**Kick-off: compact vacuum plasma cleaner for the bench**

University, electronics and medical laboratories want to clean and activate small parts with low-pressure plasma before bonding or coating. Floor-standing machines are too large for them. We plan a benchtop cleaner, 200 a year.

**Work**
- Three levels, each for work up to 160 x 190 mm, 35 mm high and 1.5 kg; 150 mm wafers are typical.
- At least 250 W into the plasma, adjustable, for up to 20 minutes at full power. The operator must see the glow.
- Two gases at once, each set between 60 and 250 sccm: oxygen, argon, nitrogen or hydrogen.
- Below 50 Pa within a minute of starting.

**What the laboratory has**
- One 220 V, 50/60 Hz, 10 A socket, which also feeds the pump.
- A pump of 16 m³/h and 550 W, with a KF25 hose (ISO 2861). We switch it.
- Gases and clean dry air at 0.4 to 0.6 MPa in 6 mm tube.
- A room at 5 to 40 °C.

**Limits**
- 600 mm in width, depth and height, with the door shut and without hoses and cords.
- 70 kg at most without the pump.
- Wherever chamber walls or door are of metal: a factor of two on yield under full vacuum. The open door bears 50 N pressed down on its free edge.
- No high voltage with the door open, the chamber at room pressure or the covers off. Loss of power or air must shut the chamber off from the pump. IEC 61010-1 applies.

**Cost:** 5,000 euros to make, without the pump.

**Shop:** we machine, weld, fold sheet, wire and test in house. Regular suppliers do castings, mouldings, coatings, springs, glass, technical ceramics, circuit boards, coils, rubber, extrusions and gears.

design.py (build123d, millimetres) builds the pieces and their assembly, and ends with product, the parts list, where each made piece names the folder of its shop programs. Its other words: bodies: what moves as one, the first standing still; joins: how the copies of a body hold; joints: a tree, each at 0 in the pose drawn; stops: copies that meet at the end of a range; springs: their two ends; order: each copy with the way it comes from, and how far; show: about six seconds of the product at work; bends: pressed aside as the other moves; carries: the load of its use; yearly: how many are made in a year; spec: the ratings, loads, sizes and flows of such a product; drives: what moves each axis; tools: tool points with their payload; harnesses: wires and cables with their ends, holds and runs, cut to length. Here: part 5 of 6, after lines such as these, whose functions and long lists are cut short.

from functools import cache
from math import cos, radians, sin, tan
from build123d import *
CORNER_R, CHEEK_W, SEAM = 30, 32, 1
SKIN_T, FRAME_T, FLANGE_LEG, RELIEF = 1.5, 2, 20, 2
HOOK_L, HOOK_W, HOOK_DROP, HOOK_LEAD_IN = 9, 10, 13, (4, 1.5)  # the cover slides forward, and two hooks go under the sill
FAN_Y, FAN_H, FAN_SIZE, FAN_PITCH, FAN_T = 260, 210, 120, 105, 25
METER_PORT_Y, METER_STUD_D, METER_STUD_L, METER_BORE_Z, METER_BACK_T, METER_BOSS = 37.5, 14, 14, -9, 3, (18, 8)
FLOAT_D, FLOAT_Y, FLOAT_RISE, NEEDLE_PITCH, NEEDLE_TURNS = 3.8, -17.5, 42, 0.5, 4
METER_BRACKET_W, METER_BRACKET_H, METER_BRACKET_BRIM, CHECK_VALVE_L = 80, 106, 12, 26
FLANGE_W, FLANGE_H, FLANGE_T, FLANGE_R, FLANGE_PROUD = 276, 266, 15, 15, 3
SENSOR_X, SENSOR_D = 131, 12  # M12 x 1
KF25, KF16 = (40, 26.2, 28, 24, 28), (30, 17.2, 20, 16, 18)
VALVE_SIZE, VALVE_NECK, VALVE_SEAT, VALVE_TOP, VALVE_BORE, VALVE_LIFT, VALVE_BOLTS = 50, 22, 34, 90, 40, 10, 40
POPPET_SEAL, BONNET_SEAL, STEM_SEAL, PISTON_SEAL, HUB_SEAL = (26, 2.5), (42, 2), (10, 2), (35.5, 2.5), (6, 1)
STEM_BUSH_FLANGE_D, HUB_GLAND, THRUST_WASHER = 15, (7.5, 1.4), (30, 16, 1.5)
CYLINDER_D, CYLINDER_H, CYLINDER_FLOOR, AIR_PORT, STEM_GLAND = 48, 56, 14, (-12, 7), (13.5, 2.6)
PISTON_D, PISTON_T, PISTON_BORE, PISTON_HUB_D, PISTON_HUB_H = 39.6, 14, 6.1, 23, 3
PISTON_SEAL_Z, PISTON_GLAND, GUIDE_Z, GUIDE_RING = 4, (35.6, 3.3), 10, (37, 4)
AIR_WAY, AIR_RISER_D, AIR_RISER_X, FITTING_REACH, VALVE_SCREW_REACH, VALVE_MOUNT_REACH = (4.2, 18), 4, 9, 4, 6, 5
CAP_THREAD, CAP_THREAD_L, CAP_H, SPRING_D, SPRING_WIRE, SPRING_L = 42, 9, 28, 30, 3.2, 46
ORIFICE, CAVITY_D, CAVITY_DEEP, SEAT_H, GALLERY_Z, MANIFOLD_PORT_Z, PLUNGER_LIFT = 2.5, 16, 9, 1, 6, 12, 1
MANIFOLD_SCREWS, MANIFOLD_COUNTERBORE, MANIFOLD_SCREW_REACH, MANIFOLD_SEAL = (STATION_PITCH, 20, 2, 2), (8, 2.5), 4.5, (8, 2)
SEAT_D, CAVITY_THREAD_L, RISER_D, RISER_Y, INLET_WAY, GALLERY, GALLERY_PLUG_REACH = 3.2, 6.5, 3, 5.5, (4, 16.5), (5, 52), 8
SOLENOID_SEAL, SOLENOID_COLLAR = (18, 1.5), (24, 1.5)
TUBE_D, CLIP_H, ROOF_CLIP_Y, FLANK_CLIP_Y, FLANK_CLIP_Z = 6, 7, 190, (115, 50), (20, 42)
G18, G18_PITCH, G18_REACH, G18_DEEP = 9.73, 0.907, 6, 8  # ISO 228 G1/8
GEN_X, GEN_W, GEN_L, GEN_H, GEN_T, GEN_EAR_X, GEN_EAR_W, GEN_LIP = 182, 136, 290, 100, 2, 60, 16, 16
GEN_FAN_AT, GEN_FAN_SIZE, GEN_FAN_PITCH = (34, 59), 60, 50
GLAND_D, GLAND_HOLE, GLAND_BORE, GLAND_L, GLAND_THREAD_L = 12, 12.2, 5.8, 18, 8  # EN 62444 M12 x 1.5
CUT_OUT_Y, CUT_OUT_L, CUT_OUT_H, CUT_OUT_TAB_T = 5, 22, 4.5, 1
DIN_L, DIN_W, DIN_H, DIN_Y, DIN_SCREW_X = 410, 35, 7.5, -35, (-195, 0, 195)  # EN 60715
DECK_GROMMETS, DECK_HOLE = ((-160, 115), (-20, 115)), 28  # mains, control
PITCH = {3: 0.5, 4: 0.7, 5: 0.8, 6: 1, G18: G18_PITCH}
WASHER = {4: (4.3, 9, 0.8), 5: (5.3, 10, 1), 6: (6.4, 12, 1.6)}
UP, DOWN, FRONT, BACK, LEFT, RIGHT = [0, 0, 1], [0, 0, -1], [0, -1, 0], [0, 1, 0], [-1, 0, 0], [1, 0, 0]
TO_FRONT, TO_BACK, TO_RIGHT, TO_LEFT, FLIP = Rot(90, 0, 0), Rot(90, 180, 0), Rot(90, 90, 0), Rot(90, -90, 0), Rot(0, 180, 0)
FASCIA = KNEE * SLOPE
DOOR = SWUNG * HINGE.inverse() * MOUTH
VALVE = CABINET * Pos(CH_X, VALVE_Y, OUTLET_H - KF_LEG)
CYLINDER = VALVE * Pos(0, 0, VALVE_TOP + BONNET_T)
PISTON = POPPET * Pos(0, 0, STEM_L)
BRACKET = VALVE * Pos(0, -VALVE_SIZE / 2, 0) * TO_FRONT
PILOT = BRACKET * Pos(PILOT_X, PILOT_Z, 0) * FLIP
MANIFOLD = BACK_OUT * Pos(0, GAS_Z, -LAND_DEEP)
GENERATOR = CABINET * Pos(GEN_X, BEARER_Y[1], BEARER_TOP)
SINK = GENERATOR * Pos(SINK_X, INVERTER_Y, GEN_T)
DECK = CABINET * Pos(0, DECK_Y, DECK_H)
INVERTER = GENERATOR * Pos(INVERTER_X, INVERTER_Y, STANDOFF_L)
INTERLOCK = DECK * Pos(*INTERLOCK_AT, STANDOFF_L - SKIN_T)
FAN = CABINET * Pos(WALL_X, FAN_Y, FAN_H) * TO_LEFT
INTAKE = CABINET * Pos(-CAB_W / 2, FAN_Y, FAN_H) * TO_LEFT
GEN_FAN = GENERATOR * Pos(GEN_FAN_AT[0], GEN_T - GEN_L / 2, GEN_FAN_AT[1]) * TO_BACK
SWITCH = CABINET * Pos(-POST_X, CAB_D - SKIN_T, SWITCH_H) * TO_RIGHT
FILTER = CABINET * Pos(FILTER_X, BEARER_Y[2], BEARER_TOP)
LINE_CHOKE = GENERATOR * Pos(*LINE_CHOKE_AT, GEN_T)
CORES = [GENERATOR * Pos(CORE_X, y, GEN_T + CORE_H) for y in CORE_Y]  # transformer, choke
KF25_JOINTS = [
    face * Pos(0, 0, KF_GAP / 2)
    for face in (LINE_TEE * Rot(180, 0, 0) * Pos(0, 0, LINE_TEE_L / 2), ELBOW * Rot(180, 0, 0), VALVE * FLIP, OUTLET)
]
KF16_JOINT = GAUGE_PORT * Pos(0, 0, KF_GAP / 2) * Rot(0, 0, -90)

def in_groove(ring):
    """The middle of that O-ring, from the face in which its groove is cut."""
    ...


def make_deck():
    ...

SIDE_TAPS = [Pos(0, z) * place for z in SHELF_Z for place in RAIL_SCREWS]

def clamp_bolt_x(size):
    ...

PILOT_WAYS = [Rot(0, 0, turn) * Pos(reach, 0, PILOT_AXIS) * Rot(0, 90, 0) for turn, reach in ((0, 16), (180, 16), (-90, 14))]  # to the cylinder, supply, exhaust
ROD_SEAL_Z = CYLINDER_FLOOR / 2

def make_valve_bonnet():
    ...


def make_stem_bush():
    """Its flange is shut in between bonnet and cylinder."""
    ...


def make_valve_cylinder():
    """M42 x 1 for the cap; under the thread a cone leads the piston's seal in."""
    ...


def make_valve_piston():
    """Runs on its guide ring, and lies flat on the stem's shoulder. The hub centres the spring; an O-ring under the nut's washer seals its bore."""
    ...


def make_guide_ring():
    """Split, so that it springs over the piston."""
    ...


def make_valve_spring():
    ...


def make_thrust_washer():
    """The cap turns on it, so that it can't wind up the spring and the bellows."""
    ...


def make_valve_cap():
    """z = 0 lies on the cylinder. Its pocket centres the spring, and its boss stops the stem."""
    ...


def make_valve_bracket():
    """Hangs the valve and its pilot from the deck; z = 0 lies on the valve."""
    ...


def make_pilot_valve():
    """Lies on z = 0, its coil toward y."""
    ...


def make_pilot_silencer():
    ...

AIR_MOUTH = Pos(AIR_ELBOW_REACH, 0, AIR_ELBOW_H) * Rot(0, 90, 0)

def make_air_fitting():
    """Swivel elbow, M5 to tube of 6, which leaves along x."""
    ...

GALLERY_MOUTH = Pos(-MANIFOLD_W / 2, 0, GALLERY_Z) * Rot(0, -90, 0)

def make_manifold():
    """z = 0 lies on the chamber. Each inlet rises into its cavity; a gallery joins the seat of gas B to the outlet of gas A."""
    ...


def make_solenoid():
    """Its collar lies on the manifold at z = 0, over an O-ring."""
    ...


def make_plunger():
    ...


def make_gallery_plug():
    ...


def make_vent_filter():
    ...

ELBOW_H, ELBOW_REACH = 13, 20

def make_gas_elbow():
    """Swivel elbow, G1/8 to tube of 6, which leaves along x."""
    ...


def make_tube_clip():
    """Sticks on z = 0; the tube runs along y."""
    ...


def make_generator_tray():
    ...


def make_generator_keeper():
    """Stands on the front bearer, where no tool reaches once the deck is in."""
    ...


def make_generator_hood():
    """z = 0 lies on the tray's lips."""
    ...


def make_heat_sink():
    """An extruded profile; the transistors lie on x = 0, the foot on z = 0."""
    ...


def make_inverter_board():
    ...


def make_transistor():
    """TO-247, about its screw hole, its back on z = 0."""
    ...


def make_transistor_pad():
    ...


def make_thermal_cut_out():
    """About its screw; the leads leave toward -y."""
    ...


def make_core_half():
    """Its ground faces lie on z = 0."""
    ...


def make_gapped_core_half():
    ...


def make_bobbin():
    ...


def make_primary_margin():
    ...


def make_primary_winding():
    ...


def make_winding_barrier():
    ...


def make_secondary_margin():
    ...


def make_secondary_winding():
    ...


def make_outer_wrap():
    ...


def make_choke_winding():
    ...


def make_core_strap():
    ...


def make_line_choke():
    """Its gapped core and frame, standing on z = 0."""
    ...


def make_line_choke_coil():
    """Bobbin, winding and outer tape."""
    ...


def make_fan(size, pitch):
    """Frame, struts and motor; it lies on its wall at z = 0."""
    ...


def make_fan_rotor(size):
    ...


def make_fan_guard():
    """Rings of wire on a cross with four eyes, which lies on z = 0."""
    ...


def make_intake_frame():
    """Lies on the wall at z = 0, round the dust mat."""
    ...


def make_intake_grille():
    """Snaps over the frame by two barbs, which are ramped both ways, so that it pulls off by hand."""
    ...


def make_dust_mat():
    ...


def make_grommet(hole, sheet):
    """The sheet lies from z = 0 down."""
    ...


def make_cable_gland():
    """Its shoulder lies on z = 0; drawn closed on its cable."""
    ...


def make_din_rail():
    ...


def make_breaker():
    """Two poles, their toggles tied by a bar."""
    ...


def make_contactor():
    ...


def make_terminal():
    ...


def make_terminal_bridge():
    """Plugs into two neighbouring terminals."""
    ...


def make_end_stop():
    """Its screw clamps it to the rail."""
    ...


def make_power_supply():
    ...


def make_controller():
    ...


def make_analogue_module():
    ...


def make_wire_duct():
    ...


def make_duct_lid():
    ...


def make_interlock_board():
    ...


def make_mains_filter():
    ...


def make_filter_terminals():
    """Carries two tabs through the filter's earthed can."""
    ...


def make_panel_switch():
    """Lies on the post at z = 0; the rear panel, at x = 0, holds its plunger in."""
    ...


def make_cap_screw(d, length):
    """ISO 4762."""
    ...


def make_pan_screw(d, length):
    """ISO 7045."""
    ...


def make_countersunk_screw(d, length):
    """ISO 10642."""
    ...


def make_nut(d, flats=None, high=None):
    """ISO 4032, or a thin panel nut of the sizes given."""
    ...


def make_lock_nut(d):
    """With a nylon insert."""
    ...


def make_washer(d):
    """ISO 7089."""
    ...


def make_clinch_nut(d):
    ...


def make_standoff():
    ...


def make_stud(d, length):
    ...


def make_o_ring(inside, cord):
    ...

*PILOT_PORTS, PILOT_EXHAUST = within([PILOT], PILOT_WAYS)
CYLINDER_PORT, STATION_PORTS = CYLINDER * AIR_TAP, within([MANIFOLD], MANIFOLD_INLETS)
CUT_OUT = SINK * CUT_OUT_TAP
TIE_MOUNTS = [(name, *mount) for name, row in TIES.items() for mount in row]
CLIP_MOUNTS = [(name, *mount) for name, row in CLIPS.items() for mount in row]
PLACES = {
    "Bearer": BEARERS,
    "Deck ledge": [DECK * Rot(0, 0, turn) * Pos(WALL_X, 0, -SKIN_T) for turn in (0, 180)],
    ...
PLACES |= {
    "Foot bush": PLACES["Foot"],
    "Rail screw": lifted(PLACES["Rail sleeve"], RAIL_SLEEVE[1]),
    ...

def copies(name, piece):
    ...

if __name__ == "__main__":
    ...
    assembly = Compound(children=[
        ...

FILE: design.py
        VALVE * Pos(0, 0, VALVE_TOP) * make_valve_bonnet(),  # Valve bonnet-1
        CYLINDER * make_stem_bush(),  # Stem bush-1
        VALVE * Pos(0, 0, VALVE_TOP) * FLIP * in_groove(BONNET_SEAL) * make_o_ring(*BONNET_SEAL),  # Bonnet seal-1
        CYLINDER * make_valve_cylinder(),  # Valve cylinder-1
        CYLINDER * Pos(0, 0, ROD_SEAL_Z) * make_o_ring(*STEM_SEAL),  # Stem seal-1
        *copies("Valve screw", make_cap_screw(4, 30)),  # Valve screw
        PISTON * make_valve_piston(),  # Valve piston-1
        PISTON * Pos(0, 0, PISTON_T + PISTON_HUB_H - HUB_GLAND[1] / 2) * make_o_ring(*HUB_SEAL),  # Hub seal-1
        PISTON * Pos(0, 0, PISTON_SEAL_Z) * make_o_ring(*PISTON_SEAL),  # Piston seal-1
        PISTON * Pos(0, 0, GUIDE_Z) * make_guide_ring(),  # Guide ring-1
        PISTON * Pos(0, 0, PISTON_T + PISTON_HUB_H) * make_washer(6),  # Piston washer-1
        PISTON * Pos(0, 0, PISTON_T + PISTON_HUB_H + WASHER[6][2]) * make_lock_nut(6),  # Piston nut-1
        PISTON * Pos(0, 0, PISTON_T) * make_valve_spring(),  # Valve spring-1
        PISTON * Pos(0, 0, PISTON_T + SPRING_L) * make_thrust_washer(),  # Thrust washer-1
        CYLINDER * Pos(0, 0, CYLINDER_H) * make_valve_cap(),  # Valve cap-1
        BRACKET * make_valve_bracket(),  # Valve bracket-1
        *copies("Valve mount screw", make_cap_screw(4, 8)),  # Valve mount screw
        *copies("Bracket screw", make_pan_screw(4, 8)),  # Bracket screw
        PILOT * make_pilot_valve(),  # Pilot valve-1
        *copies("Pilot screw", make_pan_screw(3, 25)),  # Pilot screw
        PILOT_EXHAUST * make_pilot_silencer(),  # Pilot silencer-1
        *copies("Air fitting", make_air_fitting()),  # Air fitting
        MANIFOLD * make_manifold(),  # Manifold-1
        *copies("Manifold seal", make_o_ring(*MANIFOLD_SEAL)),  # Manifold seal
        *copies("Manifold screw", make_cap_screw(4, 30)),  # Manifold screw
        *copies("Solenoid", make_solenoid()),  # Solenoid
        *copies("Solenoid seal", make_o_ring(*SOLENOID_SEAL)),  # Solenoid seal
        *copies("Plunger", make_plunger()),  # Plunger
        MANIFOLD * GALLERY_MOUTH * make_gallery_plug(),  # Gallery plug-1
        *copies("Manifold elbow", make_gas_elbow()),  # Manifold elbow
        STATION_PORTS[2] * make_vent_filter(),  # Vent filter-1
        *copies("Tube clip", make_tube_clip()),  # Tube clip

        GENERATOR * make_generator_tray(),  # Generator tray-1
        GENERATOR * Pos(0, 0, GEN_H) * make_generator_hood(),  # Generator hood-1
        *copies("Generator screw", make_pan_screw(4, 8)),  # Generator screw
        *copies("Generator keeper", make_generator_keeper()),  # Generator keeper
        *copies("Keeper screw", make_pan_screw(4, 10)),  # Keeper screw
        *copies("Tray nut", make_clinch_nut(4)),  # Tray nut
        *copies("Hood screw", make_pan_screw(4, 8)),  # Hood screw
        *copies("Tray gland", make_cable_gland()),  # Tray gland
        *copies("Gland nut", make_nut(GLAND_D, 17, 5)),  # Gland nut
        *copies("Tray stud", make_stud(4, 12)),  # Tray stud
        SINK * make_heat_sink(),  # Heat sink-1
        *copies("Sink screw", make_pan_screw(4, 8)),  # Sink screw
        CUT_OUT * make_thermal_cut_out(),  # Thermal cut-out-1
        CUT_OUT * Pos(0, 0, CUT_OUT_TAB_T) * make_pan_screw(3, 6),  # Cut-out screw-1
        INVERTER * make_inverter_board(),  # Inverter board-1
        *copies("Standoff", make_standoff()),  # Standoff
        *copies("Board screw", make_pan_screw(4, 8)),  # Board screw
        *copies("Transistor", make_transistor()),  # Transistor
        *copies("Transistor pad", make_transistor_pad()),  # Transistor pad
        *copies("Transistor screw", make_pan_screw(3, 12)),  # Transistor screw
        *copies("Core half", make_core_half()),  # Core half
        CORES[1] * make_gapped_core_half(),  # Gapped core half-1
        *copies("Bobbin", make_bobbin()),  # Bobbin
        CORES[0] * make_primary_winding(),  # Primary winding-1
        CORES[0] * make_winding_barrier(),  # Winding barrier-1
        CORES[0] * make_secondary_winding(),  # Secondary winding-1
        *copies("Primary margin", make_primary_margin()),  # Primary margin
        *copies("Secondary margin", make_secondary_margin()),  # Secondary margin
        CORES[0] * make_outer_wrap(),  # Outer wrap-1
        CORES[1] * make_choke_winding(),  # Choke winding-1
        *copies("Core strap", make_core_strap()),  # Core strap
        *copies("Strap screw", make_pan_screw(4, 8)),  # Strap screw
        LINE_CHOKE * make_line_choke(),  # Line choke-1
        LINE_CHOKE * make_line_choke_coil(),  # Line choke coil-1
        *copies("Choke screw", make_pan_screw(4, 6)),  # Choke screw
        GEN_FAN * make_fan(GEN_FAN_SIZE, GEN_FAN_PITCH),  # Generator fan-1
        GEN_FAN * make_fan_rotor(GEN_FAN_SIZE),  # Generator fan rotor-1
        FAN * make_fan(FAN_SIZE, FAN_PITCH),  # Cabinet fan-1
        FAN * make_fan_rotor(FAN_SIZE),  # Cabinet fan rotor-1
        FAN * Pos(0, 0, FAN_T) * make_fan_guard(),  # Fan guard-1
        *copies("Fan stud", make_stud(4, 35)),  # Fan stud
        *copies("Fan screw", make_pan_screw(4, 35)),  # Fan screw
        *copies("Fan nut", make_lock_nut(4)),  # Fan nut
        INTAKE * make_intake_frame(),  # Intake frame-1
        INTAKE * make_intake_grille(),  # Intake grille-1
        INTAKE * make_dust_mat(),  # Dust mat-1
        *copies("Intake screw", make_countersunk_screw(4, 12)),  # Intake screw
        *copies("Intake nut", make_clinch_nut(4)),  # Intake nut

        DECK * make_deck(),  # Deck-1
        *copies("Deck screw", make_pan_screw(4, 8)),  # Deck screw
        *copies("Deck nut", make_clinch_nut(4)),  # Deck nut
        *copies("Bracket nut", make_clinch_nut(4)),  # Bracket nut
        *copies("Deck grommet", make_grommet(DECK_HOLE, SKIN_T)),  # Deck grommet
        DECK * Pos(0, DIN_Y) * make_din_rail(),  # DIN rail-1
        *copies("Wire duct", make_wire_duct()),  # Wire duct
        *copies("Duct lid", make_duct_lid()),  # Duct lid
        *copies("Mounting screw", make_pan_screw(4, 8)),  # Mounting screw
        *copies("Breaker", make_breaker()),  # Breaker
        *copies("Contactor", make_contactor()),  # Contactor
        *copies("Terminal", make_terminal()),  # Terminal
        *copies("Earth terminal", make_terminal()),  # Earth terminal
        *copies("Terminal bridge", make_terminal_bridge()),  # Terminal bridge
        *copies("End stop", make_end_stop()),  # End stop
        *copies("Power supply", make_power_supply()),  # Power supply
        *copies("Controller", make_controller()),  # Controller
        *copies("Analogue module", make_analogue_module()),  # Analogue module
        INTERLOCK * make_interlock_board(),  # Interlock board-1
        FILTER * make_mains_filter(),  # Mains filter-1
        *copies("Filter terminals", make_filter_terminals()),  # Filter terminals
        *copies("Filter screw", make_pan_screw(4, 8)),  # Filter screw
        SWITCH * make_panel_switch(),  # Panel switch-1
        *copies("Switch nut", make_clinch_nut(3)),  # Switch nut
        *copies("Switch screw", make_pan_screw(3, 16)),  # Switch screw
    ])


# ---- Product

def every(*names):
    return [f"{name}-{k + 1}" for name in names for k in range(len(PLACES[name]))]


def some(name, *numbers):
    return [f"{name}-{k}" for k in numbers]


def point(frame, x=0, y=0, z=0):
    return list((frame * Pos(x, y, z)).position)


def way(frame, x=0, y=0, z=1):
    return list((frame * Pos(x, y, z)).position - frame.position)


def put(what, towards=None, travel=20):
    step = {"put": [what] if isinstance(what, str) else what}
    return step | {"from": towards, "travel": travel} if towards else step


def led(what, *moves):
    return put(what) | {"path": list(moves)}


def group(name, *steps):
    return {"group": name, "steps": list(steps)}


def made(material, finish, *names, **more):
    return {name: {"folder": name.lower().replace(" ", "_"), "material": material, "finish": finish, **more} for name in names}


def bought(what, *names, **more):
    return {name: {"bought": what, **more} for name in names}


def thread(male, d, pitch, start, end):
    start, end = ([0, 0, p] if isinstance(p, (int, float)) else list(p) for p in (start, end))
    return {"male": male, "d": d, "pitch": pitch, "from": start, "to": end}


OUTWARD, INWARD = way(FASCIA), way(FASCIA, z=-1)
WHITE, BLACK, STEEL, SATIN = "#eef0ec paint", "#17181b paint", "stainless steel", "aluminium"
A2, A4 = ({"material": f"stainless steel {grade}", "finish": STEEL} for grade in (304, 316))
FKM = {"material": "rubber FKM", "finish": "black rubber"}
NICKEL = {"material": "brass C360", "finish": "nickel"}
FLOWMETER = "variable-area flowmeter 50-500 sccm with needle valve"
TOUCH = "touch panel 7 inch 24 V 5 W"
E_STOP = "emergency stop switch 22 mm, twist release, 2 NC"
MAINS_INLET = "IEC C14 inlet 250 V 10 A with fuse and rocker switch"
PUMP_SOCKET = "panel socket 250 V 10 A with sprung lid"
RUBBER_FOOT = "rubber foot 40 x 30 with steel bush for M6"
NORTH_POT, SOUTH_POT = (f"NdFeB pot magnet 20 x 6, counterbored for M4, {pole} pole out" for pole in ("north", "south"))
SENSOR = "inductive proximity switch M12x1 flush 24 V, 4 mm on all metals"
VACUUM_SWITCH = "diaphragm vacuum switch G1/8, NO, closing at -80 kPa, 24 V 2 A"
SOLENOID = "solenoid valve actuator 2/2 NC 24 V 5 W, M16x1, spring return"
CABINET_FAN, GENERATOR_FAN = "axial fan with brushless motor 120 x 25, 24 V 4 W", "axial fan with brushless motor 60 x 25, 24 V 2 W"
PFC_CHOKE = "passive PFC line choke EI48, 10 mH 2.5 A 250 V, with leads"
VALVES = ("gas A valve", "gas B valve", "vent valve")

PIECES = {
    **made("steel DC01", WHITE, "Shell", "Right cheek cap", "Left cheek cap", "Base", "Bearer", "Right rear post", "Left rear post",
           "Sill", "Deck ledge", "Meter bracket", "Rear panel"),
    **made("steel DC01", BLACK, "Cover"),
    **made("galvanised steel DX51D", "zinc steel", "Deck", "Valve bracket"),
    **made("stainless steel 316", STEEL, "Chamber flange", threads=[thread(False, SENSOR_D, 1, (SENSOR_X, 0, 0), (SENSOR_X, 0, -FLANGE_T))]),
    **made("stainless steel 316", STEEL, "Chamber side", "Chamber plate", "Chamber back", "Chamber foot", "KF25 stub",
           "KF16 stub", "Outlet stub", "Line tee", "Feedthrough rod", "Baffle", "Baffle spacer", "Gas tee", "Gas arm", "Gas plug", "Gas feed tube",
           "Tee pad", "Rail sleeve", "Bus sleeve", "Valve body", "Valve poppet", "Seal retainer", "Valve bellows", "Valve bonnet"),
    **made("stainless steel 304", STEEL, "Hinge pin", "Generator keeper"),
    **made("aluminium 6061-T6", SATIN, "Door", "Window ring", "Hinge bar", "Bus bar", "Manifold", "Valve piston"),
    **made("aluminium 6061-T6", SATIN, "Valve cylinder", threads=[thread(False, CAP_THREAD, 1, CYLINDER_H, CYLINDER_H - CAP_THREAD_L)]),
    **made("aluminium 6061-T6", SATIN, "Valve cap", threads=[thread(True, CAP_THREAD, 1, 0, -CAP_THREAD_L)]),
    **made("aluminium 6061-T6", "black anodised aluminium", "Hinge fork", "Hinge arm"),
    **made("aluminium 5052-H32", SATIN, "Shelf", "Generator tray", "Generator hood", "Core strap"),
    **made("aluminium 6063-T6", SATIN, "Heat sink"),
    **made("PTFE", "#f1f0e6 plastic", "Shelf rail", "Top rail", "Bus insulator", "Bus bushing", "Shelf stop"),
    **made("ceramic machinable", "white ceramic", "Feedthrough insulator", "Bus spacer"),
    **made("phosphor bronze", "nickel", "Contact spring", flexible=True),
    **made("spring steel", "blackened steel", "Valve spring"),
    **made("borosilicate glass 3.3", "clear", "Window"),
    **made("silicone", "white rubber", "Window cushion"),
    **made("FR4", "green plastic", "Inverter board", "Interlock board"),
    **made("copper winding", "copper", "Primary winding", "Secondary winding", "Choke winding"),
    **made("insulation winding", "#d9b44a plastic", "Winding barrier", "Primary margin", "Secondary margin", "Outer wrap"),
    **bought(RUBBER_FOOT, "Foot", material="rubber NR", finish="black rubber"),
    **bought(RUBBER_FOOT, "Foot bush", material="mild steel S235", finish="zinc steel"),
    **bought(TOUCH, "Touch panel", material="ABS V0", finish="#26282c plastic", grams=560),
    **bought(TOUCH, "Touch glass", material="glass", finish="#7f9fe8 plastic", grams=40),
    **bought(TOUCH, "Run lens", material="PC", finish="#4a4c48 plastic"),
    **bought(TOUCH, "Link lens", material="PC", finish="#3fd060 plastic"),
    **bought(TOUCH, "Power lens", material="PC", finish="#f0505a plastic"),
    **bought("touch panel mounting clip", "Screen clamp", material="steel DC01", finish="zinc steel", threads=[thread(False, 4, PITCH[4], (0, 5, -20), (0, 5, -13))]),
    **bought("emergency stop shroud 22 mm", "Stop guard", material="PC", finish="#e8b800 plastic"),
    **bought(E_STOP, "Stop body", material="PA6", finish="black plastic", threads=[thread(True, 22, 1, 2, -12)]),
    **bought(E_STOP, "Stop button", material="PC", finish="#c0202a plastic"),
    **bought("panel nut M22x1", "Stop nut", material="PA6", finish="black plastic", threads=[thread(False, 22, 1, 0, -5)]),
    **bought("clip-on contact block 2 NC", "Stop contacts", material="PA6", finish="dark grey plastic", grams=25),
    **bought(FLOWMETER, "Flowmeter", material="acrylic", finish="clear", threads=[thread(False, 6, NEEDLE_PITCH, (0, -METER_PORT_Y, 0), (0, -METER_PORT_Y, -6))]),
    **bought(FLOWMETER, "Meter back", material="acetal (POM)", finish="#7d8082 plastic"),
    **bought(FLOWMETER, "Meter port", **NICKEL,
             threads=[thread(True, METER_STUD_D, 1, METER_STUD_L, 0), thread(False, G18, G18_PITCH, METER_STUD_L, METER_STUD_L - G18_DEEP)]),
    **bought(FLOWMETER, "Meter knob", material="PA6", finish="black plastic", threads=[thread(True, 6, NEEDLE_PITCH, 1, -5)]),
    **bought(FLOWMETER, "Knob cap", material="aluminium 6061-T6", finish="chrome"),
    **bought(FLOWMETER, "Meter float", **A4),
    **bought("panel nut M14x1", "Meter nut", **NICKEL, threads=[thread(False, METER_STUD_D, 1, 0, 4)]),
    **bought("check valve G1/8, opening at 0.1 MPa, cleaned for oxygen", "Check valve", **A4,
             threads=[thread(True, G18, G18_PITCH, 0, -G18_REACH), thread(False, G18, G18_PITCH, CHECK_VALVE_L, CHECK_VALVE_L - G18_DEEP)]),
    **bought("push-in swivel elbow G1/8 for tube 6, with captive FKM gasket", "Meter elbow", "Manifold elbow", **A4, threads=[thread(True, G18, G18_PITCH, 0, -6)]),
    **bought("bulkhead union for tube 6, M12x1", "Bulkhead", **A4, threads=[thread(True, 12, 1, 0, -11)]),
    **bought("keyed quick coupling for tube 6, bulkhead M12x1, with plugs for argon and nitrogen", "Keyed bulkhead", **A4,
             threads=[thread(True, 12, 1, 0, -11)]),
    **bought("panel nut M12x1", "Bulkhead nut", "Sensor nut", **NICKEL, threads=[thread(False, 12, 1, 0, 4)]),
    **bought(MAINS_INLET, "Mains inlet", "Mains rocker", material="PA6 V0", finish="black plastic"),
    **bought("moulded IEC C13 plug of the mains cord", "Mains plug", material="PVC", finish="black plastic"),
    **bought(PUMP_SOCKET, "Pump socket", "Socket lid", material="PA6 V0", finish="black plastic"),
    **bought("moulded angled plug of the pump cord", "Pump plug", material="PVC", finish="black plastic"),
    **bought(NORTH_POT, "Magnet pot", material="mild steel S235", finish="nickel"),
    **bought(NORTH_POT, "Magnet", material="magnet NdFeB", finish="nickel"),
    **bought(SOUTH_POT, "Door magnet pot", material="mild steel S235", finish="nickel"),
    **bought(SOUTH_POT, "Door magnet", material="magnet NdFeB", finish="nickel"),
    **bought(SENSOR, "Door sensor", **NICKEL, grams=25, threads=[thread(True, 12, 1, 0, -40)]),
    **bought(SENSOR, "Sensor face", material="PBT-GF30", finish="#1f74f0 plastic"),
    **bought(VACUUM_SWITCH, "Vacuum switch", **A4, grams=45, threads=[thread(True, G18, G18_PITCH, 0, -G18_DEEP)]),
    **bought(VACUUM_SWITCH, "Vacuum switch head", material="PBT-GF30 V0", finish="black plastic", grams=12),
    **bought("silicone O-ring 267 x 8, 50 Shore A", "Door gasket", material="silicone", finish="#b5300f rubber"),
    **bought("wrapped bronze flanged bush 6 x 8 x 8", "Hinge bush", material="phosphor bronze", finish="bronze"),
    **bought("flanged plain bush 10 x 12 x 12", "Stem bush", material="acetal (POM)", finish="dark grey plastic"),
    **bought("split piston guide ring 37 x 40 x 4", "Guide ring", material="acetal (POM)", finish="dark grey plastic", flexible=True),
    **bought("plain thrust washer 16 x 30 x 1.5", "Thrust washer", material="acetal (POM)", finish="dark grey plastic"),
    **bought("DIN6799 5", "Hinge clip", **A2, flexible=True),
    **bought("FOOT 16x4.5", "Door buffer", finish="black rubber"),
    **bought("KF25 elbow 50 x 50", "Elbow", **A4),
    **bought("KF25 corrugated vacuum hose 500 long", "Pump hose", **A2, grams=260),
    **bought("KF25 centring ring", "KF25 ring", **A4),
    **bought("KF16 centring ring", "KF16 ring", **A4),
    **{f"{name} jaw": {"bought": f"{name} clamp, jaw with swing bolt", "material": "aluminium A380", "finish": SATIN,
                       "threads": [thread(True, 5, PITCH[5], (clamp_bolt_x(size), -8, 0), (clamp_bolt_x(size), -26, 0))]}
       for name, size in (("KF25", KF25), ("KF16", KF16))},
    **bought("KF25 clamp, bow", "KF25 bow", material="aluminium A380", finish=SATIN),
    **bought("KF16 clamp, bow", "KF16 bow", material="aluminium A380", finish=SATIN),
    **bought("wing nut M5 of a KF clamp", "Wing nut", **A2, threads=[thread(False, 5, PITCH[5], 0, 13)]),
    **bought("Pirani gauge KF16, 0.05 Pa to 100 kPa, 24 V 1 W", "Vacuum gauge", **A4, grams=120),
    **bought("pilot solenoid valve 3/2 NC M5, 24 V 3 W", "Pilot valve", material="aluminium A380", finish="dark grey paint", grams=110,
             threads=[thread(False, 5, PITCH[5], point(port), point(port, z=-6)) for port in PILOT_WAYS]),
    **bought("sintered silencer M5", "Pilot silencer", material="sintered bronze", finish="bronze", threads=[thread(True, 5, PITCH[5], 0, -FITTING_REACH)]),
    **bought("push-in swivel elbow M5 for tube 6, with captive gasket", "Air fitting", **NICKEL, threads=[thread(True, 5, PITCH[5], 0, -4)]),
    **bought(SOLENOID, "Solenoid", material="stainless steel 430", finish="black plastic", grams=85, threads=[thread(True, CAVITY_D, 1, 0, -5)]),
    **bought(SOLENOID, "Plunger", material="stainless steel 430", finish=STEEL, grams=9),
    **bought("self-adhesive clip for tube 6", "Tube clip", material="PA6", finish="white plastic"),

    **bought("sealing plug M6 with captive gasket", "Gallery plug", **A4, threads=[thread(True, 6, PITCH[6], 0, -GALLERY_PLUG_REACH)]),
    **bought("sintered filter silencer G1/8", "Vent filter", **A4, threads=[thread(True, G18, G18_PITCH, 0, -6)]),
    **bought("MOSFET TO-247 500 V 20 A", "Transistor", material="epoxy moulding compound", finish="black plastic", grams=6),
    **bought("alumina insulating pad TO-247, 2 thick", "Transistor pad", material="ceramic Al2O3", finish="white ceramic"),
    **bought("thermal cut-out 85 C, NC, insulated, with leads", "Thermal cut-out", material="PBT-GF30 V0", finish="white plastic", grams=3),
    **bought("ferrite core half E55/28/21", "Core half", material="ferrite MnZn", finish="dark grey plastic", grams=108),
    **bought("ferrite core half E55/28/21, gap 2", "Gapped core half", material="ferrite MnZn", finish="dark grey plastic", grams=105),
    **bought("coil former E55", "Bobbin", material="PBT-GF30 V0", finish="black plastic"),
    **bought(PFC_CHOKE, "Line choke", material="electrical steel M400-50A", finish="zinc steel", grams=215),
    **bought(PFC_CHOKE, "Line choke coil", material="PBT-GF30 V0", finish="#d9b44a plastic", grams=65),
    **bought(CABINET_FAN, "Cabinet fan", material="PBT-GF30 V0", finish="black plastic", grams=120),
    **bought(CABINET_FAN, "Cabinet fan rotor", material="PBT-GF30 V0", finish="black plastic", grams=50),
    **bought("wire finger guard 120", "Fan guard", material="mild steel S235", finish="chrome"),
    **bought("frame of a fan filter 120", "Intake frame", material="ABS V0", finish="black plastic"),
    **bought("snap-on grille of a fan filter 120", "Intake grille", material="ABS V0", finish="black plastic"),
    **bought("open-cell filter mat 116 x 6, 30 ppi", "Dust mat", material="foam", finish="dark grey rubber"),
    **bought(GENERATOR_FAN, "Generator fan", material="PBT-GF30 V0", finish="black plastic", grams=45),
    **bought(GENERATOR_FAN, "Generator fan rotor", material="PBT-GF30 V0", finish="black plastic", grams=15),
    **bought("cable gland M12x1.5 for 3 to 6.5", "Tray gland", material="PA6 V0", finish="grey plastic", threads=[thread(True, GLAND_D, 1.5, 0, -GLAND_THREAD_L)]),
    **bought("gland lock nut M12x1.5", "Gland nut", material="PA6 V0", finish="grey plastic", threads=[thread(False, GLAND_D, 1.5, 0, 5)]),
    **bought("self-adhesive cable tie mount 13 x 13", "Tie mount", material="PA6", finish="white plastic"),
    **bought("plug-in bridge, 2 poles at 6.2", "Terminal bridge", material="copper ETP", finish="red plastic", grams=2),
    **bought("weld stud M4x10", "Rear earth stud", material="mild steel S235", finish="copper", threads=[thread(True, 4, PITCH[4], 0, 10)]),
    **bought("grommet for a hole of 28", "Deck grommet", material="rubber EPDM", finish="black rubber"),
    **bought("DIN rail 35 x 7.5", "DIN rail", material="steel DC01", finish="zinc steel"),
    **bought("circuit breaker 2-pole C10 230 V", "Breaker", material="PA6 V0", finish="white plastic", grams=200),
    **bought("modular contactor 2 NO 230 V 20 A, coil 24 V 2 W", "Contactor", material="PA6 V0", finish="light grey plastic", grams=130),
    **bought("terminal block 4 mm2", "Terminal", material="PA6 V0", finish="grey plastic", grams=10),
    **bought("earth terminal block 4 mm2", "Earth terminal", material="PA6 V0", finish="#7fb52a plastic", grams=20),
    **bought("end stop for DIN rail 35", "End stop", material="PA6 V0", finish="grey plastic", grams=10),
    **bought("power supply 230 V to 24 V 60 W", "Power supply", material="PC V0", finish="dark grey plastic", grams=190),
    **bought("PLC 24 V, 12 inputs, 8 transistor outputs, RS-485", "Controller", material="PC V0", finish="#4a5560 plastic", grams=330),
    **bought("PLC analogue module, 4 inputs, 2 outputs", "Analogue module", material="PC V0", finish="#4a5560 plastic", grams=170),
    **bought("slotted wiring duct 25 x 40", "Wire duct", material="PVC", finish="grey plastic"),
    **bought("clip-on duct lid 25", "Duct lid", material="PVC", finish="grey plastic"),
    **bought("mains filter 250 V 10 A", "Mains filter", material="steel DC01", finish="nickel", grams=170),
    **bought("mains filter 250 V 10 A", "Filter terminals", material="PA6 V0", finish="black plastic"),
    **bought("interlock microswitch 24 V", "Panel switch", material="PBT-GF30 V0", finish="black plastic", grams=8),
    **bought("ORING 68x2.5", "Window seal", **FKM),
    **bought("ORING 19x2.5", "Wall seal", **FKM),
    **bought("ORING 9x2.5", "Collar seal", **FKM),
    **bought("ORING 8x2", "Manifold seal", **FKM),
    **bought("ORING 18x1.5", "Solenoid seal", **FKM),
    **bought("ORING 12x2", "Vacuum switch seal", **FKM),
    **bought("ORING 28x5", "KF25 seal", **FKM),
    **bought("ORING 18x5", "KF16 seal", **FKM),
    **bought("ORING 26x2.5", "Poppet seal", **FKM),
    **bought("ORING 42x2", "Bonnet seal", **FKM),
    **bought("ORING 10x2", "Stem seal", **FKM),
    **bought("ORING 35.5x2.5", "Piston seal", **FKM),
    **bought("ORING 6x1", "Hub seal", **FKM),
    **bought("ISO4762 M6x20", "Foot screw", **A2),
    **bought("ISO4762 M6x16", "Chamber screw", **A2),
    **bought("ISO4762 M5x30", "Fork screw", **A2),
    **bought("ISO4017 M5x14", "Arm screw", **A2),
    **bought("ISO7089 M5", "Arm washer", **A2),
    **bought("ISO4762 M4x30", "Valve screw", "Manifold screw", **A2),
    **bought("ISO4762 M4x8", "Valve mount screw", **A4),
    **bought("ISO4762 M4x25", "Bus screw", **A4),
    **bought("ISO4762 M4x16", "Baffle screw", **A4),
    **bought("ISO4762 M4x12", "Rail screw", **A4),
    **bought("ISO4762 M3x10", "Tee screw", **A4),
    **bought("ISO10642 M4x8", "Retainer screw", **A4),
    **bought("ISO7380 M4x6", "Magnet screw", **A2),
    **bought("ISO10642 M4x12", "Ring screw", "Intake screw", **A2),
    **bought("ISO7045 M5x10", "Rear screw", **A2),
    **bought("ISO7045 M4x25", "Screen screw", **A2),
    **bought("ISO7045 M4x35", "Fan screw", **A2),
    **bought("ISO7045 M4x10", "Keeper screw", **A2),
    **bought("ISO7045 M4x8", "Bracket screw", "Generator screw", "Hood screw", "Sink screw", "Strap screw", "Board screw",
             "Deck screw", "Mounting screw", "Filter screw", "Door bond screw", **A2),
    **bought("ISO7045 M4x6", "Chamber earth screw", "Choke screw", **A2),
    **bought("ISO7045 M4x6", "Contact screw", **A4),
    **bought("ISO7045 M3x25", "Pilot screw", **A2),
    **bought("ISO7045 M3x16", "Switch screw", **A2),
    **bought("ISO7045 M3x12", "Transistor screw", **A2),
    **bought("ISO7045 M3x8", "Panel screw", **A2),
    **bought("ISO7045 M3x6", "Cut-out screw", **A2),
    **bought("ISO7089 M6", "Foot washer", "Chamber washer", "Rod washer", "Piston washer", **A4),
    **bought("conical spring washer DIN 6796 for M6", "Rod spring washer", **A4),
    **bought("serrated lock washer DIN 6798 A for M5", "Earth washer", material="spring steel", finish="zinc steel"),
    **bought("serrated lock washer DIN 6798 A for M4", "Bond washer", "Door bond washer", material="spring steel", finish="zinc steel"),
    **bought("ISO7040 M6", "Piston nut", **A2),
    **bought("ISO4032 M6", "Rod nut", **A4),
    **bought("ISO4032 M5", "Earth nut"),
    **bought("ISO4032 M4", "Cover earth nut", "Bond nut"),
    **bought("ISO10511 M4", "Fan nut"),
    **bought("STUD M5x16", "Earth stud"),
    **bought("STUD M4x35", "Fan stud"),
    **bought("STUD M4x12", "Cover earth stud", "Tray stud"),
    **bought("STANDOFF M4x10", "Standoff"),
    **bought("CLINCH M6", "Foot nut", "Chamber nut"),
    **bought("CLINCH M5", "Rear nut"),
    **bought("CLINCH M4", "Bearer nut", "Ledge nut", "Intake nut", "Tray nut", "Deck nut", "Bracket nut"),
    **bought("CLINCH M3", "Panel nut", "Switch nut"),
}

CHAMBER_WALLS = every("Chamber side", "Chamber plate")
DIN_UNITS = ["Breaker-1", *every("Contactor", "Terminal", "Earth terminal"), "Power supply-1", "Controller-1", "Analogue module-1", *every("End stop")]
KF_PAIRS = [
    ("KF25", 1, ("KF25 stub-1", "Line tee-1")),
    ("KF25", 2, ("Line tee-1", "Elbow-1")),
    ("KF25", 3, ("Elbow-1", "Valve body-1")),
    ("KF25", 4, ("Outlet stub-1", "Pump hose-1")),
    ("KF16", 1, ("KF16 stub-1", "Vacuum gauge-1")),
]
PRESSED_IN = {
    "Base-1": [*every("Foot nut"), *some("Rear nut", 1, 7), *every("Earth stud")],
    "Shell-1": every("Fan stud", "Intake nut"),
    "Bearer-1": some("Chamber nut", 1, 2) + some("Bearer nut", 1, 3),
    "Bearer-2": some("Chamber nut", 3, 4),
    "Bearer-3": some("Bearer nut", 2, 4, 5, 6),
    "Deck ledge-1": some("Ledge nut", 3, 4),
    "Deck ledge-2": some("Ledge nut", 1, 2),
    "Right rear post-1": ["Rear nut-2"],
    "Left rear post-1": some("Rear nut", 4, 5) + every("Switch nut"),
    "Cover-1": [*some("Rear nut", 3, 6, 8), "Cover earth stud-1"],
    "Touch panel-1": ["Run lens-1", "Link lens-1", "Power lens-1"],
    "Rear panel-1": every("Panel nut"),
    "Deck-1": every("Deck nut", "Bracket nut") + every("Standoff")[4:],
    "Generator tray-1": every("Tray nut", "Tray stud") + every("Standoff")[:4],
    "Hinge fork-1": some("Hinge bush", 1, 2),
    "Hinge fork-2": some("Hinge bush", 3, 4),
    "Valve bonnet-1": ["Stem bush-1"],
}


def joined(how, one, others):
    return [[other, one, how] for other in others]


JOINS = [
    *[join for sheet, nuts in PRESSED_IN.items() for join in joined("press", sheet, nuts)],
    # Body: spot welds on the laps; TIG stitches along the posts; TIG seams, ground flush, round the cheeks.
    *joined("weld", "Base-1", [*every("Bearer"), "Shell-1", "Left rear post-1"]),
    *joined("weld", "Shell-1", ["Right cheek cap-1", "Left cheek cap-1", "Right rear post-1", "Left rear post-1", *every("Deck ledge"), "Sill-1", "Meter bracket-1"]),
    # Vacuum parts: TIG, continuous inside and stitched outside; fillets of 4 in the corners, and the flange's groove filled flush.
    *joined("weld", "Chamber flange-1", CHAMBER_WALLS),
    *joined("weld", "Chamber back-1", [*CHAMBER_WALLS, "KF25 stub-1"]),
    *joined("weld", "Chamber plate-1", every("Chamber side", "Chamber foot")),
    *joined("weld", "Chamber plate-2", [*every("Chamber side"), "Tee pad-1"]),
    ["KF16 stub-1", "Line tee-1", "weld"],
    ["Outlet stub-1", "Valve body-1", "weld"],
    ["Valve bellows-1", "Valve bonnet-1", "weld"],
    *joined("braze", "Gas tee-1", [*every("Gas arm"), "Gas feed tube-1"]),
    *[[plug, arm, "braze"] for plug, arm in zip(every("Gas plug"), every("Gas arm"))],
    *[[f"{size} {half}-{k}", flange, "clamp"] for size, k, flanges in KF_PAIRS for half in ("jaw", "bow") for flange in flanges],
    ["Touch glass-1", "Touch panel-1", "glue"],
    *joined("glue", "Shell-1", every("Door buffer")),
    ["Intake grille-1", "Intake frame-1", "snap"],
    *[[ring, pot, "glue"] for ring, pot in zip(every("Magnet", "Door magnet"), every("Magnet pot", "Door magnet pot"))],
    *[[clip, host, "glue"] for clip, (_, host, _, _) in zip(every("Tube clip"), CLIP_MOUNTS)],
    *[[mount, host, "glue"] for mount, (_, host, _, _) in zip(every("Tie mount"), TIE_MOUNTS)],
    ["Rear earth stud-1", "Rear panel-1", "weld"],
    # Bridges and plugs are pushed into spring contacts, and pull out by hand
    *[[f"Terminal bridge-{(k + 1) // 2}", f"Terminal-{k}", "press"] for k in (1, 2, 3, 4)],
    ["Mains plug-1", "Mains inlet-1", "press"],
    ["Pump plug-1", "Pump socket-1", "press"],
    # Contact block and duct lids clip on, by catches that aren't drawn
    ["Stop contacts-1", "Stop body-1", "clamp"],
    *[[lid, duct, "clamp"] for lid, duct in zip(every("Duct lid"), every("Wire duct"))],
    *joined("snap", "DIN rail-1", DIN_UNITS),  # end stops and earth terminals are then screwed tight on the rail
    *joined("solder", "Inverter board-1", every("Transistor")),
    *joined("glue", "Core half-2", ["Core half-1", "Core strap-1"]),
    *joined("glue", "Gapped core half-1", ["Core half-3", "Core strap-2"]),
    *joined("glue", "Bobbin-1", ["Primary winding-1", *some("Primary margin", 1, 2)]),
    *joined("glue", "Winding barrier-1", ["Primary winding-1", "Secondary winding-1", *every("Secondary margin")]),
    ["Outer wrap-1", "Secondary winding-1", "glue"],
    *joined("glue", "Bobbin-2", ["Choke winding-1", *some("Primary margin", 3, 4)]),
]


def clinched(sheet, towards):
    return group(sheet, put(sheet), put(PRESSED_IN[sheet], towards, 6))


def stuck(*hosts, off=8, then=()):
    """The steps that stick the tie mounts on these copies."""
    return [led(mount, way(place, z=off), *then) for mount, (_, host, place, _) in zip(every("Tie mount"), TIE_MOUNTS) if host in hosts]


def magnets_in(name, towards, *screws):
    return [*[put([f"{name} pot-{k}", f"{name}-{k}"], towards) for k in (1, 2)], put(some("Magnet screw", *screws), towards)]


def bus_steps(k, springs, stops):
    """One bar is fitted with the springs and the stops of these levels, and goes in on its spacer and pad."""
    fixings = [2 * len(SIDE_TAPS) + 2 * level - n for level in stops for n in (1, 0)]
    bar = group(f"bus {k}", put(f"Bus bar-{k}"), put(some("Contact spring", *springs), FRONT),
                led([screw for level in springs for screw in some("Contact screw", 2 * level - 1, 2 * level)], [0, -7, 0], [0, 0, -8], [0, -70, 0]),
                put(some("Shelf stop", *stops), FRONT), put(some("Rail sleeve", *fixings), FRONT, 30), put(some("Rail screw", *fixings), FRONT, 30))
    return [bar, put(f"Bus insulator-{k}", FRONT, 300), put(f"Bus spacer-{k}", FRONT, 300), put(f"@bus {k}", FRONT, 300)]


def clamped(size, k, nut, joint, aside=0):
    """The steps that close one KF clamp; the jaw is brought under the joint from its bolt's side."""
    jaw = led(f"{size} jaw-{k}", way(joint, 0, 32, 0), way(joint, -75, 0, -aside), way(joint, 0, -450, 0))
    return [jaw, put(f"{size} bow-{k}", way(joint, 0, -1, 0), 30), put(f"Wing nut-{nut}", way(joint, 0, -1, 0), 20)]


BODY_STEPS = [
    put("Base-1"), put(every("Foot nut"), UP), put(some("Rear nut", 1, 7), FRONT), put(every("Earth stud"), DOWN),
    put(every("Earth washer"), UP), put(every("Earth nut")[:4], UP),
    *[step for bearer in every("Bearer") for step in (clinched(bearer, DOWN), put(f"@{bearer}", UP, 50))],
    group("shell", put("Shell-1"), put(every("Fan stud"), RIGHT, 40), put(every("Intake nut"), RIGHT, 6)), put("@shell", UP, 60),
    put(["Sill-1", "Meter bracket-1"], BACK, 40),
    clinched("Deck ledge-1", DOWN), put("@Deck ledge-1", LEFT), clinched("Deck ledge-2", DOWN), put("@Deck ledge-2", RIGHT),
    clinched("Right rear post-1", FRONT), put("@Right rear post-1", UP, 500),
    group("left post", put("Left rear post-1"), put(some("Rear nut", 4, 5), FRONT, 6), put(every("Switch nut"), LEFT, 6)), put("@left post", UP, 500),
    put("Right cheek cap-1", UP, 200), put("Left cheek cap-1", UP, 200),
    *[put([foot, bush], DOWN) for foot, bush in zip(every("Foot"), every("Foot bush"))], put(every("Foot washer"), DOWN, 30), put(every("Foot screw"), DOWN, 45),
    *[led(every(name), [0, 0, 20], [-50, 0, 0], [0, 0, 470]) for name in ("Generator keeper", "Keeper screw")],
]
CHAMBER_STEPS = [
    put("Chamber plate-1"), put("Chamber side-1", LEFT), put("Chamber side-2", RIGHT),
    put("Chamber plate-2", UP), put("Chamber flange-1", FRONT), led("Tee pad-1", [0, 0, -10], [0, -50, 0]),
    group("back", put("Chamber back-1"), put("KF25 stub-1", BACK)), put("@back", BACK), put(every("Chamber foot"), DOWN),
    put(every("Wall seal"), BACK), put(every("Feedthrough insulator"), BACK, 30), put(every("Collar seal"), BACK), put(every("Feedthrough rod"), BACK, 60),
    *bus_steps(1, (2, 4), (1, 3)), *bus_steps(2, (1, 3), (2, 4)),
    put(every("Bus bushing"), FRONT, 300), put(every("Bus sleeve"), FRONT, 300), put(every("Bus screw"), FRONT, 300),
    put(some("Rod washer", 1, 2), FRONT, 300), put(every("Rod spring washer"), FRONT, 300), put(some("Rod nut", 1, 2), FRONT, 300),
    put(some("Rod washer", 3, 4), BACK), put(some("Rod nut", 3, 4), BACK),
    put(every("Baffle spacer"), FRONT, 300), put("Baffle-1", FRONT, 300), put(every("Baffle screw"), FRONT, 300),
    put(every("Shelf rail", "Top rail"), FRONT, 300),
    *[led(every(name)[first:first + 8], [inward, 0, 0], [0, -300, 0]) for name in ("Rail sleeve", "Rail screw") for first, inward in ((0, 16), (8, -16))],
    group("distributor", put("Gas tee-1"), put("Gas arm-1", RIGHT), put("Gas arm-2", LEFT), put(every("Gas plug"), DOWN), put("Gas feed tube-1", BACK)),
    put("@distributor", FRONT, 300), led(every("Tee screw"), [0, 0, -20], [0, -60, 0]),
    *magnets_in("Magnet", FRONT, 1, 2), put(["Door sensor-1", "Sensor face-1"], BACK), put("Sensor nut-1", BACK, 40),
    put("Hinge bar-1", LEFT),
    *[step for k in (1, 2) for step in (  # a bolt draws each bush in from the gap
        group(f"fork {k}", put(f"Hinge fork-{k}"), led(f"Hinge bush-{2 * k - 1}", [0, 0, -9], [0, -20, 0]), led(f"Hinge bush-{2 * k}", [0, 0, 9], [0, -20, 0])),
        put(f"@fork {k}", LEFT))],
    put(every("Fork screw"), LEFT, 40),
    put("Vacuum switch seal-1", BACK), put(["Vacuum switch-1", "Vacuum switch head-1"], BACK),
    put(every("Manifold seal"), BACK), put("Manifold-1", BACK), put(every("Manifold screw"), BACK, 40), put("Gallery plug-1", RIGHT),
    put(every("Solenoid seal"), BACK), *[put([solenoid, plunger], BACK) for solenoid, plunger in zip(every("Solenoid"), every("Plunger"))],
    *stuck("Chamber side-2", "Chamber back-1"),
]
VALVE_STEPS = [
    put("Valve body-1"), put("Outlet stub-1", BACK),
    group("poppet", put("Valve poppet-1"), put("Valve bellows-1", UP, 110), put("Valve bonnet-1", UP, 70), put("Stem bush-1", UP, 70),
          group("cylinder", put("Valve cylinder-1"), put("Stem seal-1", DOWN)), put("@cylinder", UP, 50),
          group("piston", put("Valve piston-1"), put("Piston seal-1", DOWN), put("Guide ring-1", UP)), put("@piston", UP, 50),
          # The nut is tightened on the bench against the poppet's flats; the bonnet is still free, so the bellows takes no torque.
          put("Hub seal-1", UP, 40), put("Piston washer-1", UP, 40), put("Piston nut-1", UP, 40),
          put("Poppet seal-1", DOWN), put("Seal retainer-1", DOWN), put("Retainer screw-1", DOWN)),
    put("Bonnet seal-1", UP), put("@poppet", UP, 70), put(every("Valve screw"), UP, 80),
    put("Valve spring-1", UP, 40), put("Thrust washer-1", UP),
    put("Valve cap-1", UP, 35),  # a hand press holds it against 150 N of the spring until its thread takes
    put("Air fitting-1", RIGHT), put("Valve bracket-1", FRONT), put(every("Valve mount screw"), FRONT),
    put("Pilot valve-1", BACK), put(every("Pilot screw"), BACK, 30), put("Air fitting-2", LEFT, 8), put("Air fitting-3", RIGHT), put("Pilot silencer-1", DOWN),
    put("KF25 ring-3", DOWN), put("KF25 seal-3", DOWN), put("Elbow-1", DOWN), *clamped("KF25", 3, 3, KF25_JOINTS[2]),
]
WOUND = {"in_place": "wound"}
GENERATOR_STEPS = [
    put("Generator tray-1"), put(every("Tray nut"), DOWN, 6), put(every("Standoff")[:4] + every("Tray stud"), DOWN),
    *stuck("Generator tray-1", then=[[-40, 0, 0]]),
    put(some("Bond washer", 3, 4), UP), put(some("Bond nut", 2, 3), UP), put(every("Tray gland"), BACK), put(every("Gland nut"), FRONT),
    put(["Generator fan-1", "Generator fan rotor-1"], BACK), put(every("Fan screw"), FRONT, 40), put(some("Fan nut", 5, 6, 7, 8), BACK),
    led(["Line choke-1", "Line choke coil-1"], [0, 0, 10], [0, 25, 0], [0, 0, 100]), put(every("Choke screw"), UP, 110),
    put("Heat sink-1", UP, 110), put(every("Sink screw"), DOWN), put("Thermal cut-out-1", UP), put("Cut-out screw-1", UP),
    group("inverter", put("Inverter board-1"), put(every("Transistor"), UP)), put("@inverter", UP, 110),
    put(every("Board screw")[:4], UP), put(every("Transistor pad"), UP, 50), put(every("Transistor screw"), LEFT),
    group("transformer", put("Bobbin-1"),
          *[put(layer) | WOUND for layer in (some("Primary margin", 1, 2), "Primary winding-1", "Winding barrier-1",
                                             every("Secondary margin"), "Secondary winding-1", "Outer wrap-1")],
          put("Core half-1", DOWN, 30), put("Core half-2", UP, 30), put("Core strap-1", UP, 60)),
    group("choke", put("Bobbin-2"), put(some("Primary margin", 3, 4)) | WOUND, put("Choke winding-1") | WOUND,
          put("Core half-3", DOWN, 30), put("Gapped core half-1", UP, 30), put("Core strap-2", UP, 60), *stuck("Core strap-2")),
    put("@transformer", UP, 110), put("@choke", UP, 110), put(every("Strap screw"), UP), put(some("Bond nut", 5, 6), UP),
    put("Generator hood-1", UP, 110), put(every("Hood screw"), UP),
]
DECK_STEPS = [
    put("Deck-1"), put(every("Deck nut") + every("Standoff")[4:], DOWN), put(every("Bracket nut"), FRONT), put(every("Deck grommet"), UP),
    put(["DIN rail-1", *every("Wire duct")], UP), put(every("Mounting screw"), UP, 50),
    *[put(unit, UP) for unit in DIN_UNITS], put(every("Terminal bridge"), UP), *stuck("Deck-1"),
    put("Interlock board-1", UP), put(every("Board screw")[4:], UP),
]
DOOR_STEPS = [
    put("Door-1"), *[put(name, way(DOOR)) for name in ("Window seal-1", "Window-1", "Window cushion-1", "Window ring-1", every("Ring screw"))],
    put("Door gasket-1", way(DOOR, z=-1)), *magnets_in("Door magnet", way(DOOR, z=-1), 3, 4),
    *[put(what, way(DOOR, -1, 0, 0)) for what in (every("Hinge arm"), every("Arm washer"), every("Arm screw"), "Door bond washer-2", "Door bond screw-2")],
]
COVER_STEPS = [
    put("Cover-1"), put(some("Rear nut", 3, 6, 8), FRONT), put("Cover earth stud-1", BACK), put("Bond washer-1", FRONT), put("Cover earth nut-1", FRONT),
    put(["Touch panel-1", "Touch glass-1", *PRESSED_IN["Touch panel-1"]], OUTWARD, 50),
    *[led(some("Screen clamp", *pair), way(FASCIA, z=3), way(FASCIA, 0, side * 5, 0), way(FASCIA, z=-30)) for pair, side in (((1, 2), 1), ((3, 4), -1))],
    put(every("Screen screw"), INWARD, 30),
    put("Stop guard-1", OUTWARD), put(["Stop body-1", "Stop button-1"], OUTWARD, 80), put("Stop nut-1", INWARD, 30), put("Stop contacts-1", INWARD),
]
LID_UP = {"aside": {"Socket lid-1": [0, 10, 70]}}  # the lid is held open
REAR_STEPS = [
    put("Rear panel-1"), put([*every("Panel nut"), "Rear earth stud-1"], FRONT), put("Bond washer-2", FRONT), put(some("Bond nut", 1, 4), FRONT),
    put(every("Bulkhead", "Keyed bulkhead"), BACK, 30), put(every("Bulkhead nut"), FRONT, 30),
    put(["Mains inlet-1", "Mains rocker-1"], BACK, 30), put(["Pump socket-1", "Socket lid-1"], BACK, 30), put(every("Panel screw"), BACK) | LID_UP,
]
ORDER = [
    *BODY_STEPS,
    group("chamber", *CHAMBER_STEPS), put("@chamber", FRONT, 380), put(every("Chamber washer"), UP), put(every("Chamber screw"), UP, 30),
    put([*every("Manifold elbow"), "Vent filter-1"], UP),
    *[put([f"{name}-{k}" for name in ("Flowmeter", "Meter back", "Meter knob", "Knob cap", "Meter float")] + some("Meter port", 2 * k - 1, 2 * k), FRONT, 60)
      for k in (1, 2)],
    put(every("Meter nut"), BACK), put(every("Check valve"), BACK), led(every("Meter elbow"), [0, 25, 0], [0, 0, 42], [-25, 35, 0], [0, 0, 300]),
    *[led(what, [0, 0, 50], [70, 0, 0], [0, 120, 0]) for what in (["Mains filter-1", *every("Filter terminals")], some("Bond washer", 5, 6), every("Filter screw"))],
    led(["Cabinet fan-1", "Cabinet fan rotor-1"], [-70, 0, 0], [0, 0, 360]),
    led("Fan guard-1", [-50, 0, 0], [0, 0, 360]), led(some("Fan nut", 1, 2, 3, 4), [-50, 0, 0], [0, 0, 360]),
    *[put(what, LEFT) for what in ("Intake frame-1", every("Intake screw"), "Dust mat-1", "Intake grille-1")],
    *stuck("Bearer-3", "Left rear post-1", "Right rear post-1"), *stuck("Shell-1", off=70, then=[[0, 0, 400]]),
    group("generator", *GENERATOR_STEPS), led("@generator", [0, 14, 0], [0, 0, 15], [-27, 0, 0], [0, 0, 4], [0, 420, 0]),
    led(every("Generator screw"), [0, 0, 15], [-30, 0, 0], [0, 120, 0]),
    put("Bond washer-7", BACK), put(["Chamber earth screw-1", *some("Rod nut", 5, 6)], BACK),
    group("tee", put("Line tee-1"), put("KF16 stub-1", LEFT), put("KF16 ring-1", LEFT), put("KF16 seal-1", LEFT), put("Vacuum gauge-1", LEFT),
          *clamped("KF16", 1, 5, KF16_JOINT)),
    put("KF25 ring-1", BACK), put("KF25 seal-1", BACK), put("@tee", BACK), *clamped("KF25", 1, 1, KF25_JOINTS[0], 60),
    put("KF25 ring-2", BACK), put("KF25 seal-2", BACK), group("valve", *VALVE_STEPS), put("@valve", BACK, 120), *clamped("KF25", 2, 2, KF25_JOINTS[1]),
    put(every("Tube clip")[4:], UP), put(every("Tube clip")[:4], RIGHT),
    group("deck", *DECK_STEPS), put("@deck", UP, 250), put(every("Deck screw"), UP),
    put(every("Bracket screw"), BACK), put("Panel switch-1", RIGHT), put(every("Switch screw"), RIGHT),
    led(every("Earth nut")[4:], [0, 0, 57], [45, 0, 0], [0, 200, 0]), put(every("Duct lid"), UP), *stuck("Duct lid-1"),
    # The arms' screws are tightened last, by an open spanner of 8, with the shut door on shims of 1.8 and both pins at the rear of their slots.
    group("door", *DOOR_STEPS), put("@door", FRONT, 40), put(every("Hinge pin"), UP, 50), put(every("Hinge clip"), FRONT, 8),
    put(every("Door buffer"), FRONT), *[led(what, [0, -10, 0], [30, 0, 0]) for what in ("Door bond washer-1", "Door bond screw-1")],
    put(every("Shelf"), FRONT, 270),
    group("cover", *COVER_STEPS), led("@cover", [0, HOOK_L + SEAM, 0], [0, 0, 200]),
    led("Cover earth nut-2", [0, -15, 0], [0, 0, -40], [0, 60, 0]),
    group("rear panel", *REAR_STEPS), put("@rear panel", BACK, 60), put(every("Rear screw"), BACK),
    put("KF25 ring-4", BACK), put("KF25 seal-4", BACK), put("Pump hose-1", BACK), *clamped("KF25", 4, 4, KF25_JOINTS[3]),
    put("Mains plug-1", BACK), put("Pump plug-1", BACK) | LID_UP,
]


# ---- Hoses and wiring; all but the two cords lie inside

def place_of(copy):
    name, _, number = copy.rpartition("-")
    return PLACES[name][int(number) - 1]


def fitting(copy):
    """The mouth at which a tube enters a fitting."""
    mouths = {**dict.fromkeys(("Bulkhead", "Keyed bulkhead"), Pos(0, 0, -24) * FLIP), "Air fitting": AIR_MOUTH}
    mouth = place_of(copy) * mouths.get(copy.rpartition("-")[0], Pos(ELBOW_REACH, 0, ELBOW_H) * Rot(0, 90, 0))
    return {"on": copy, "by": "fitting", "at": point(mouth), "out": way(mouth)}


def hose(name, kind, start, end, run):
    """It lies in its own clips at c1, c2 and so on."""
    own = [(copy, place, along) for copy, (owner, _, place, along) in zip(every("Tube clip"), CLIP_MOUNTS) if owner == name]
    holds = {f"c{k}": {"by": copy, "at": point(place, z=CLIP_H), "along": along} for k, (copy, place, along) in enumerate(own, 1)}
    return {"name": name, "after": "Tube clip-1", "ends": {"a": fitting(start), "b": fitting(end)}, "holds": holds,
            "runs": [["a", *run, "b"]], "cables": [{"kind": kind, "d": TUBE_D, "from": "a", "to": "b"}]}


def cord(name, socket, plug, kind, mouth, run, end, amps):
    """A moulded cord that goes on outside the product."""
    ends = {"plug": {"on": socket, "drawn": plug, "by": kind, "at": point(mouth), "out": way(mouth)},
            "away": {"by": "open", "at": end, "out": list((Vector(run[-1]) - Vector(end)).normalized())}}
    return {"name": name, "ends": ends, "runs": [["plug", *run, "away"]],
            "cables": [{"kind": "3x1.0 black flex mains cable", "d": 6.5, "from": "plug", "to": "away", "amps": amps}]}
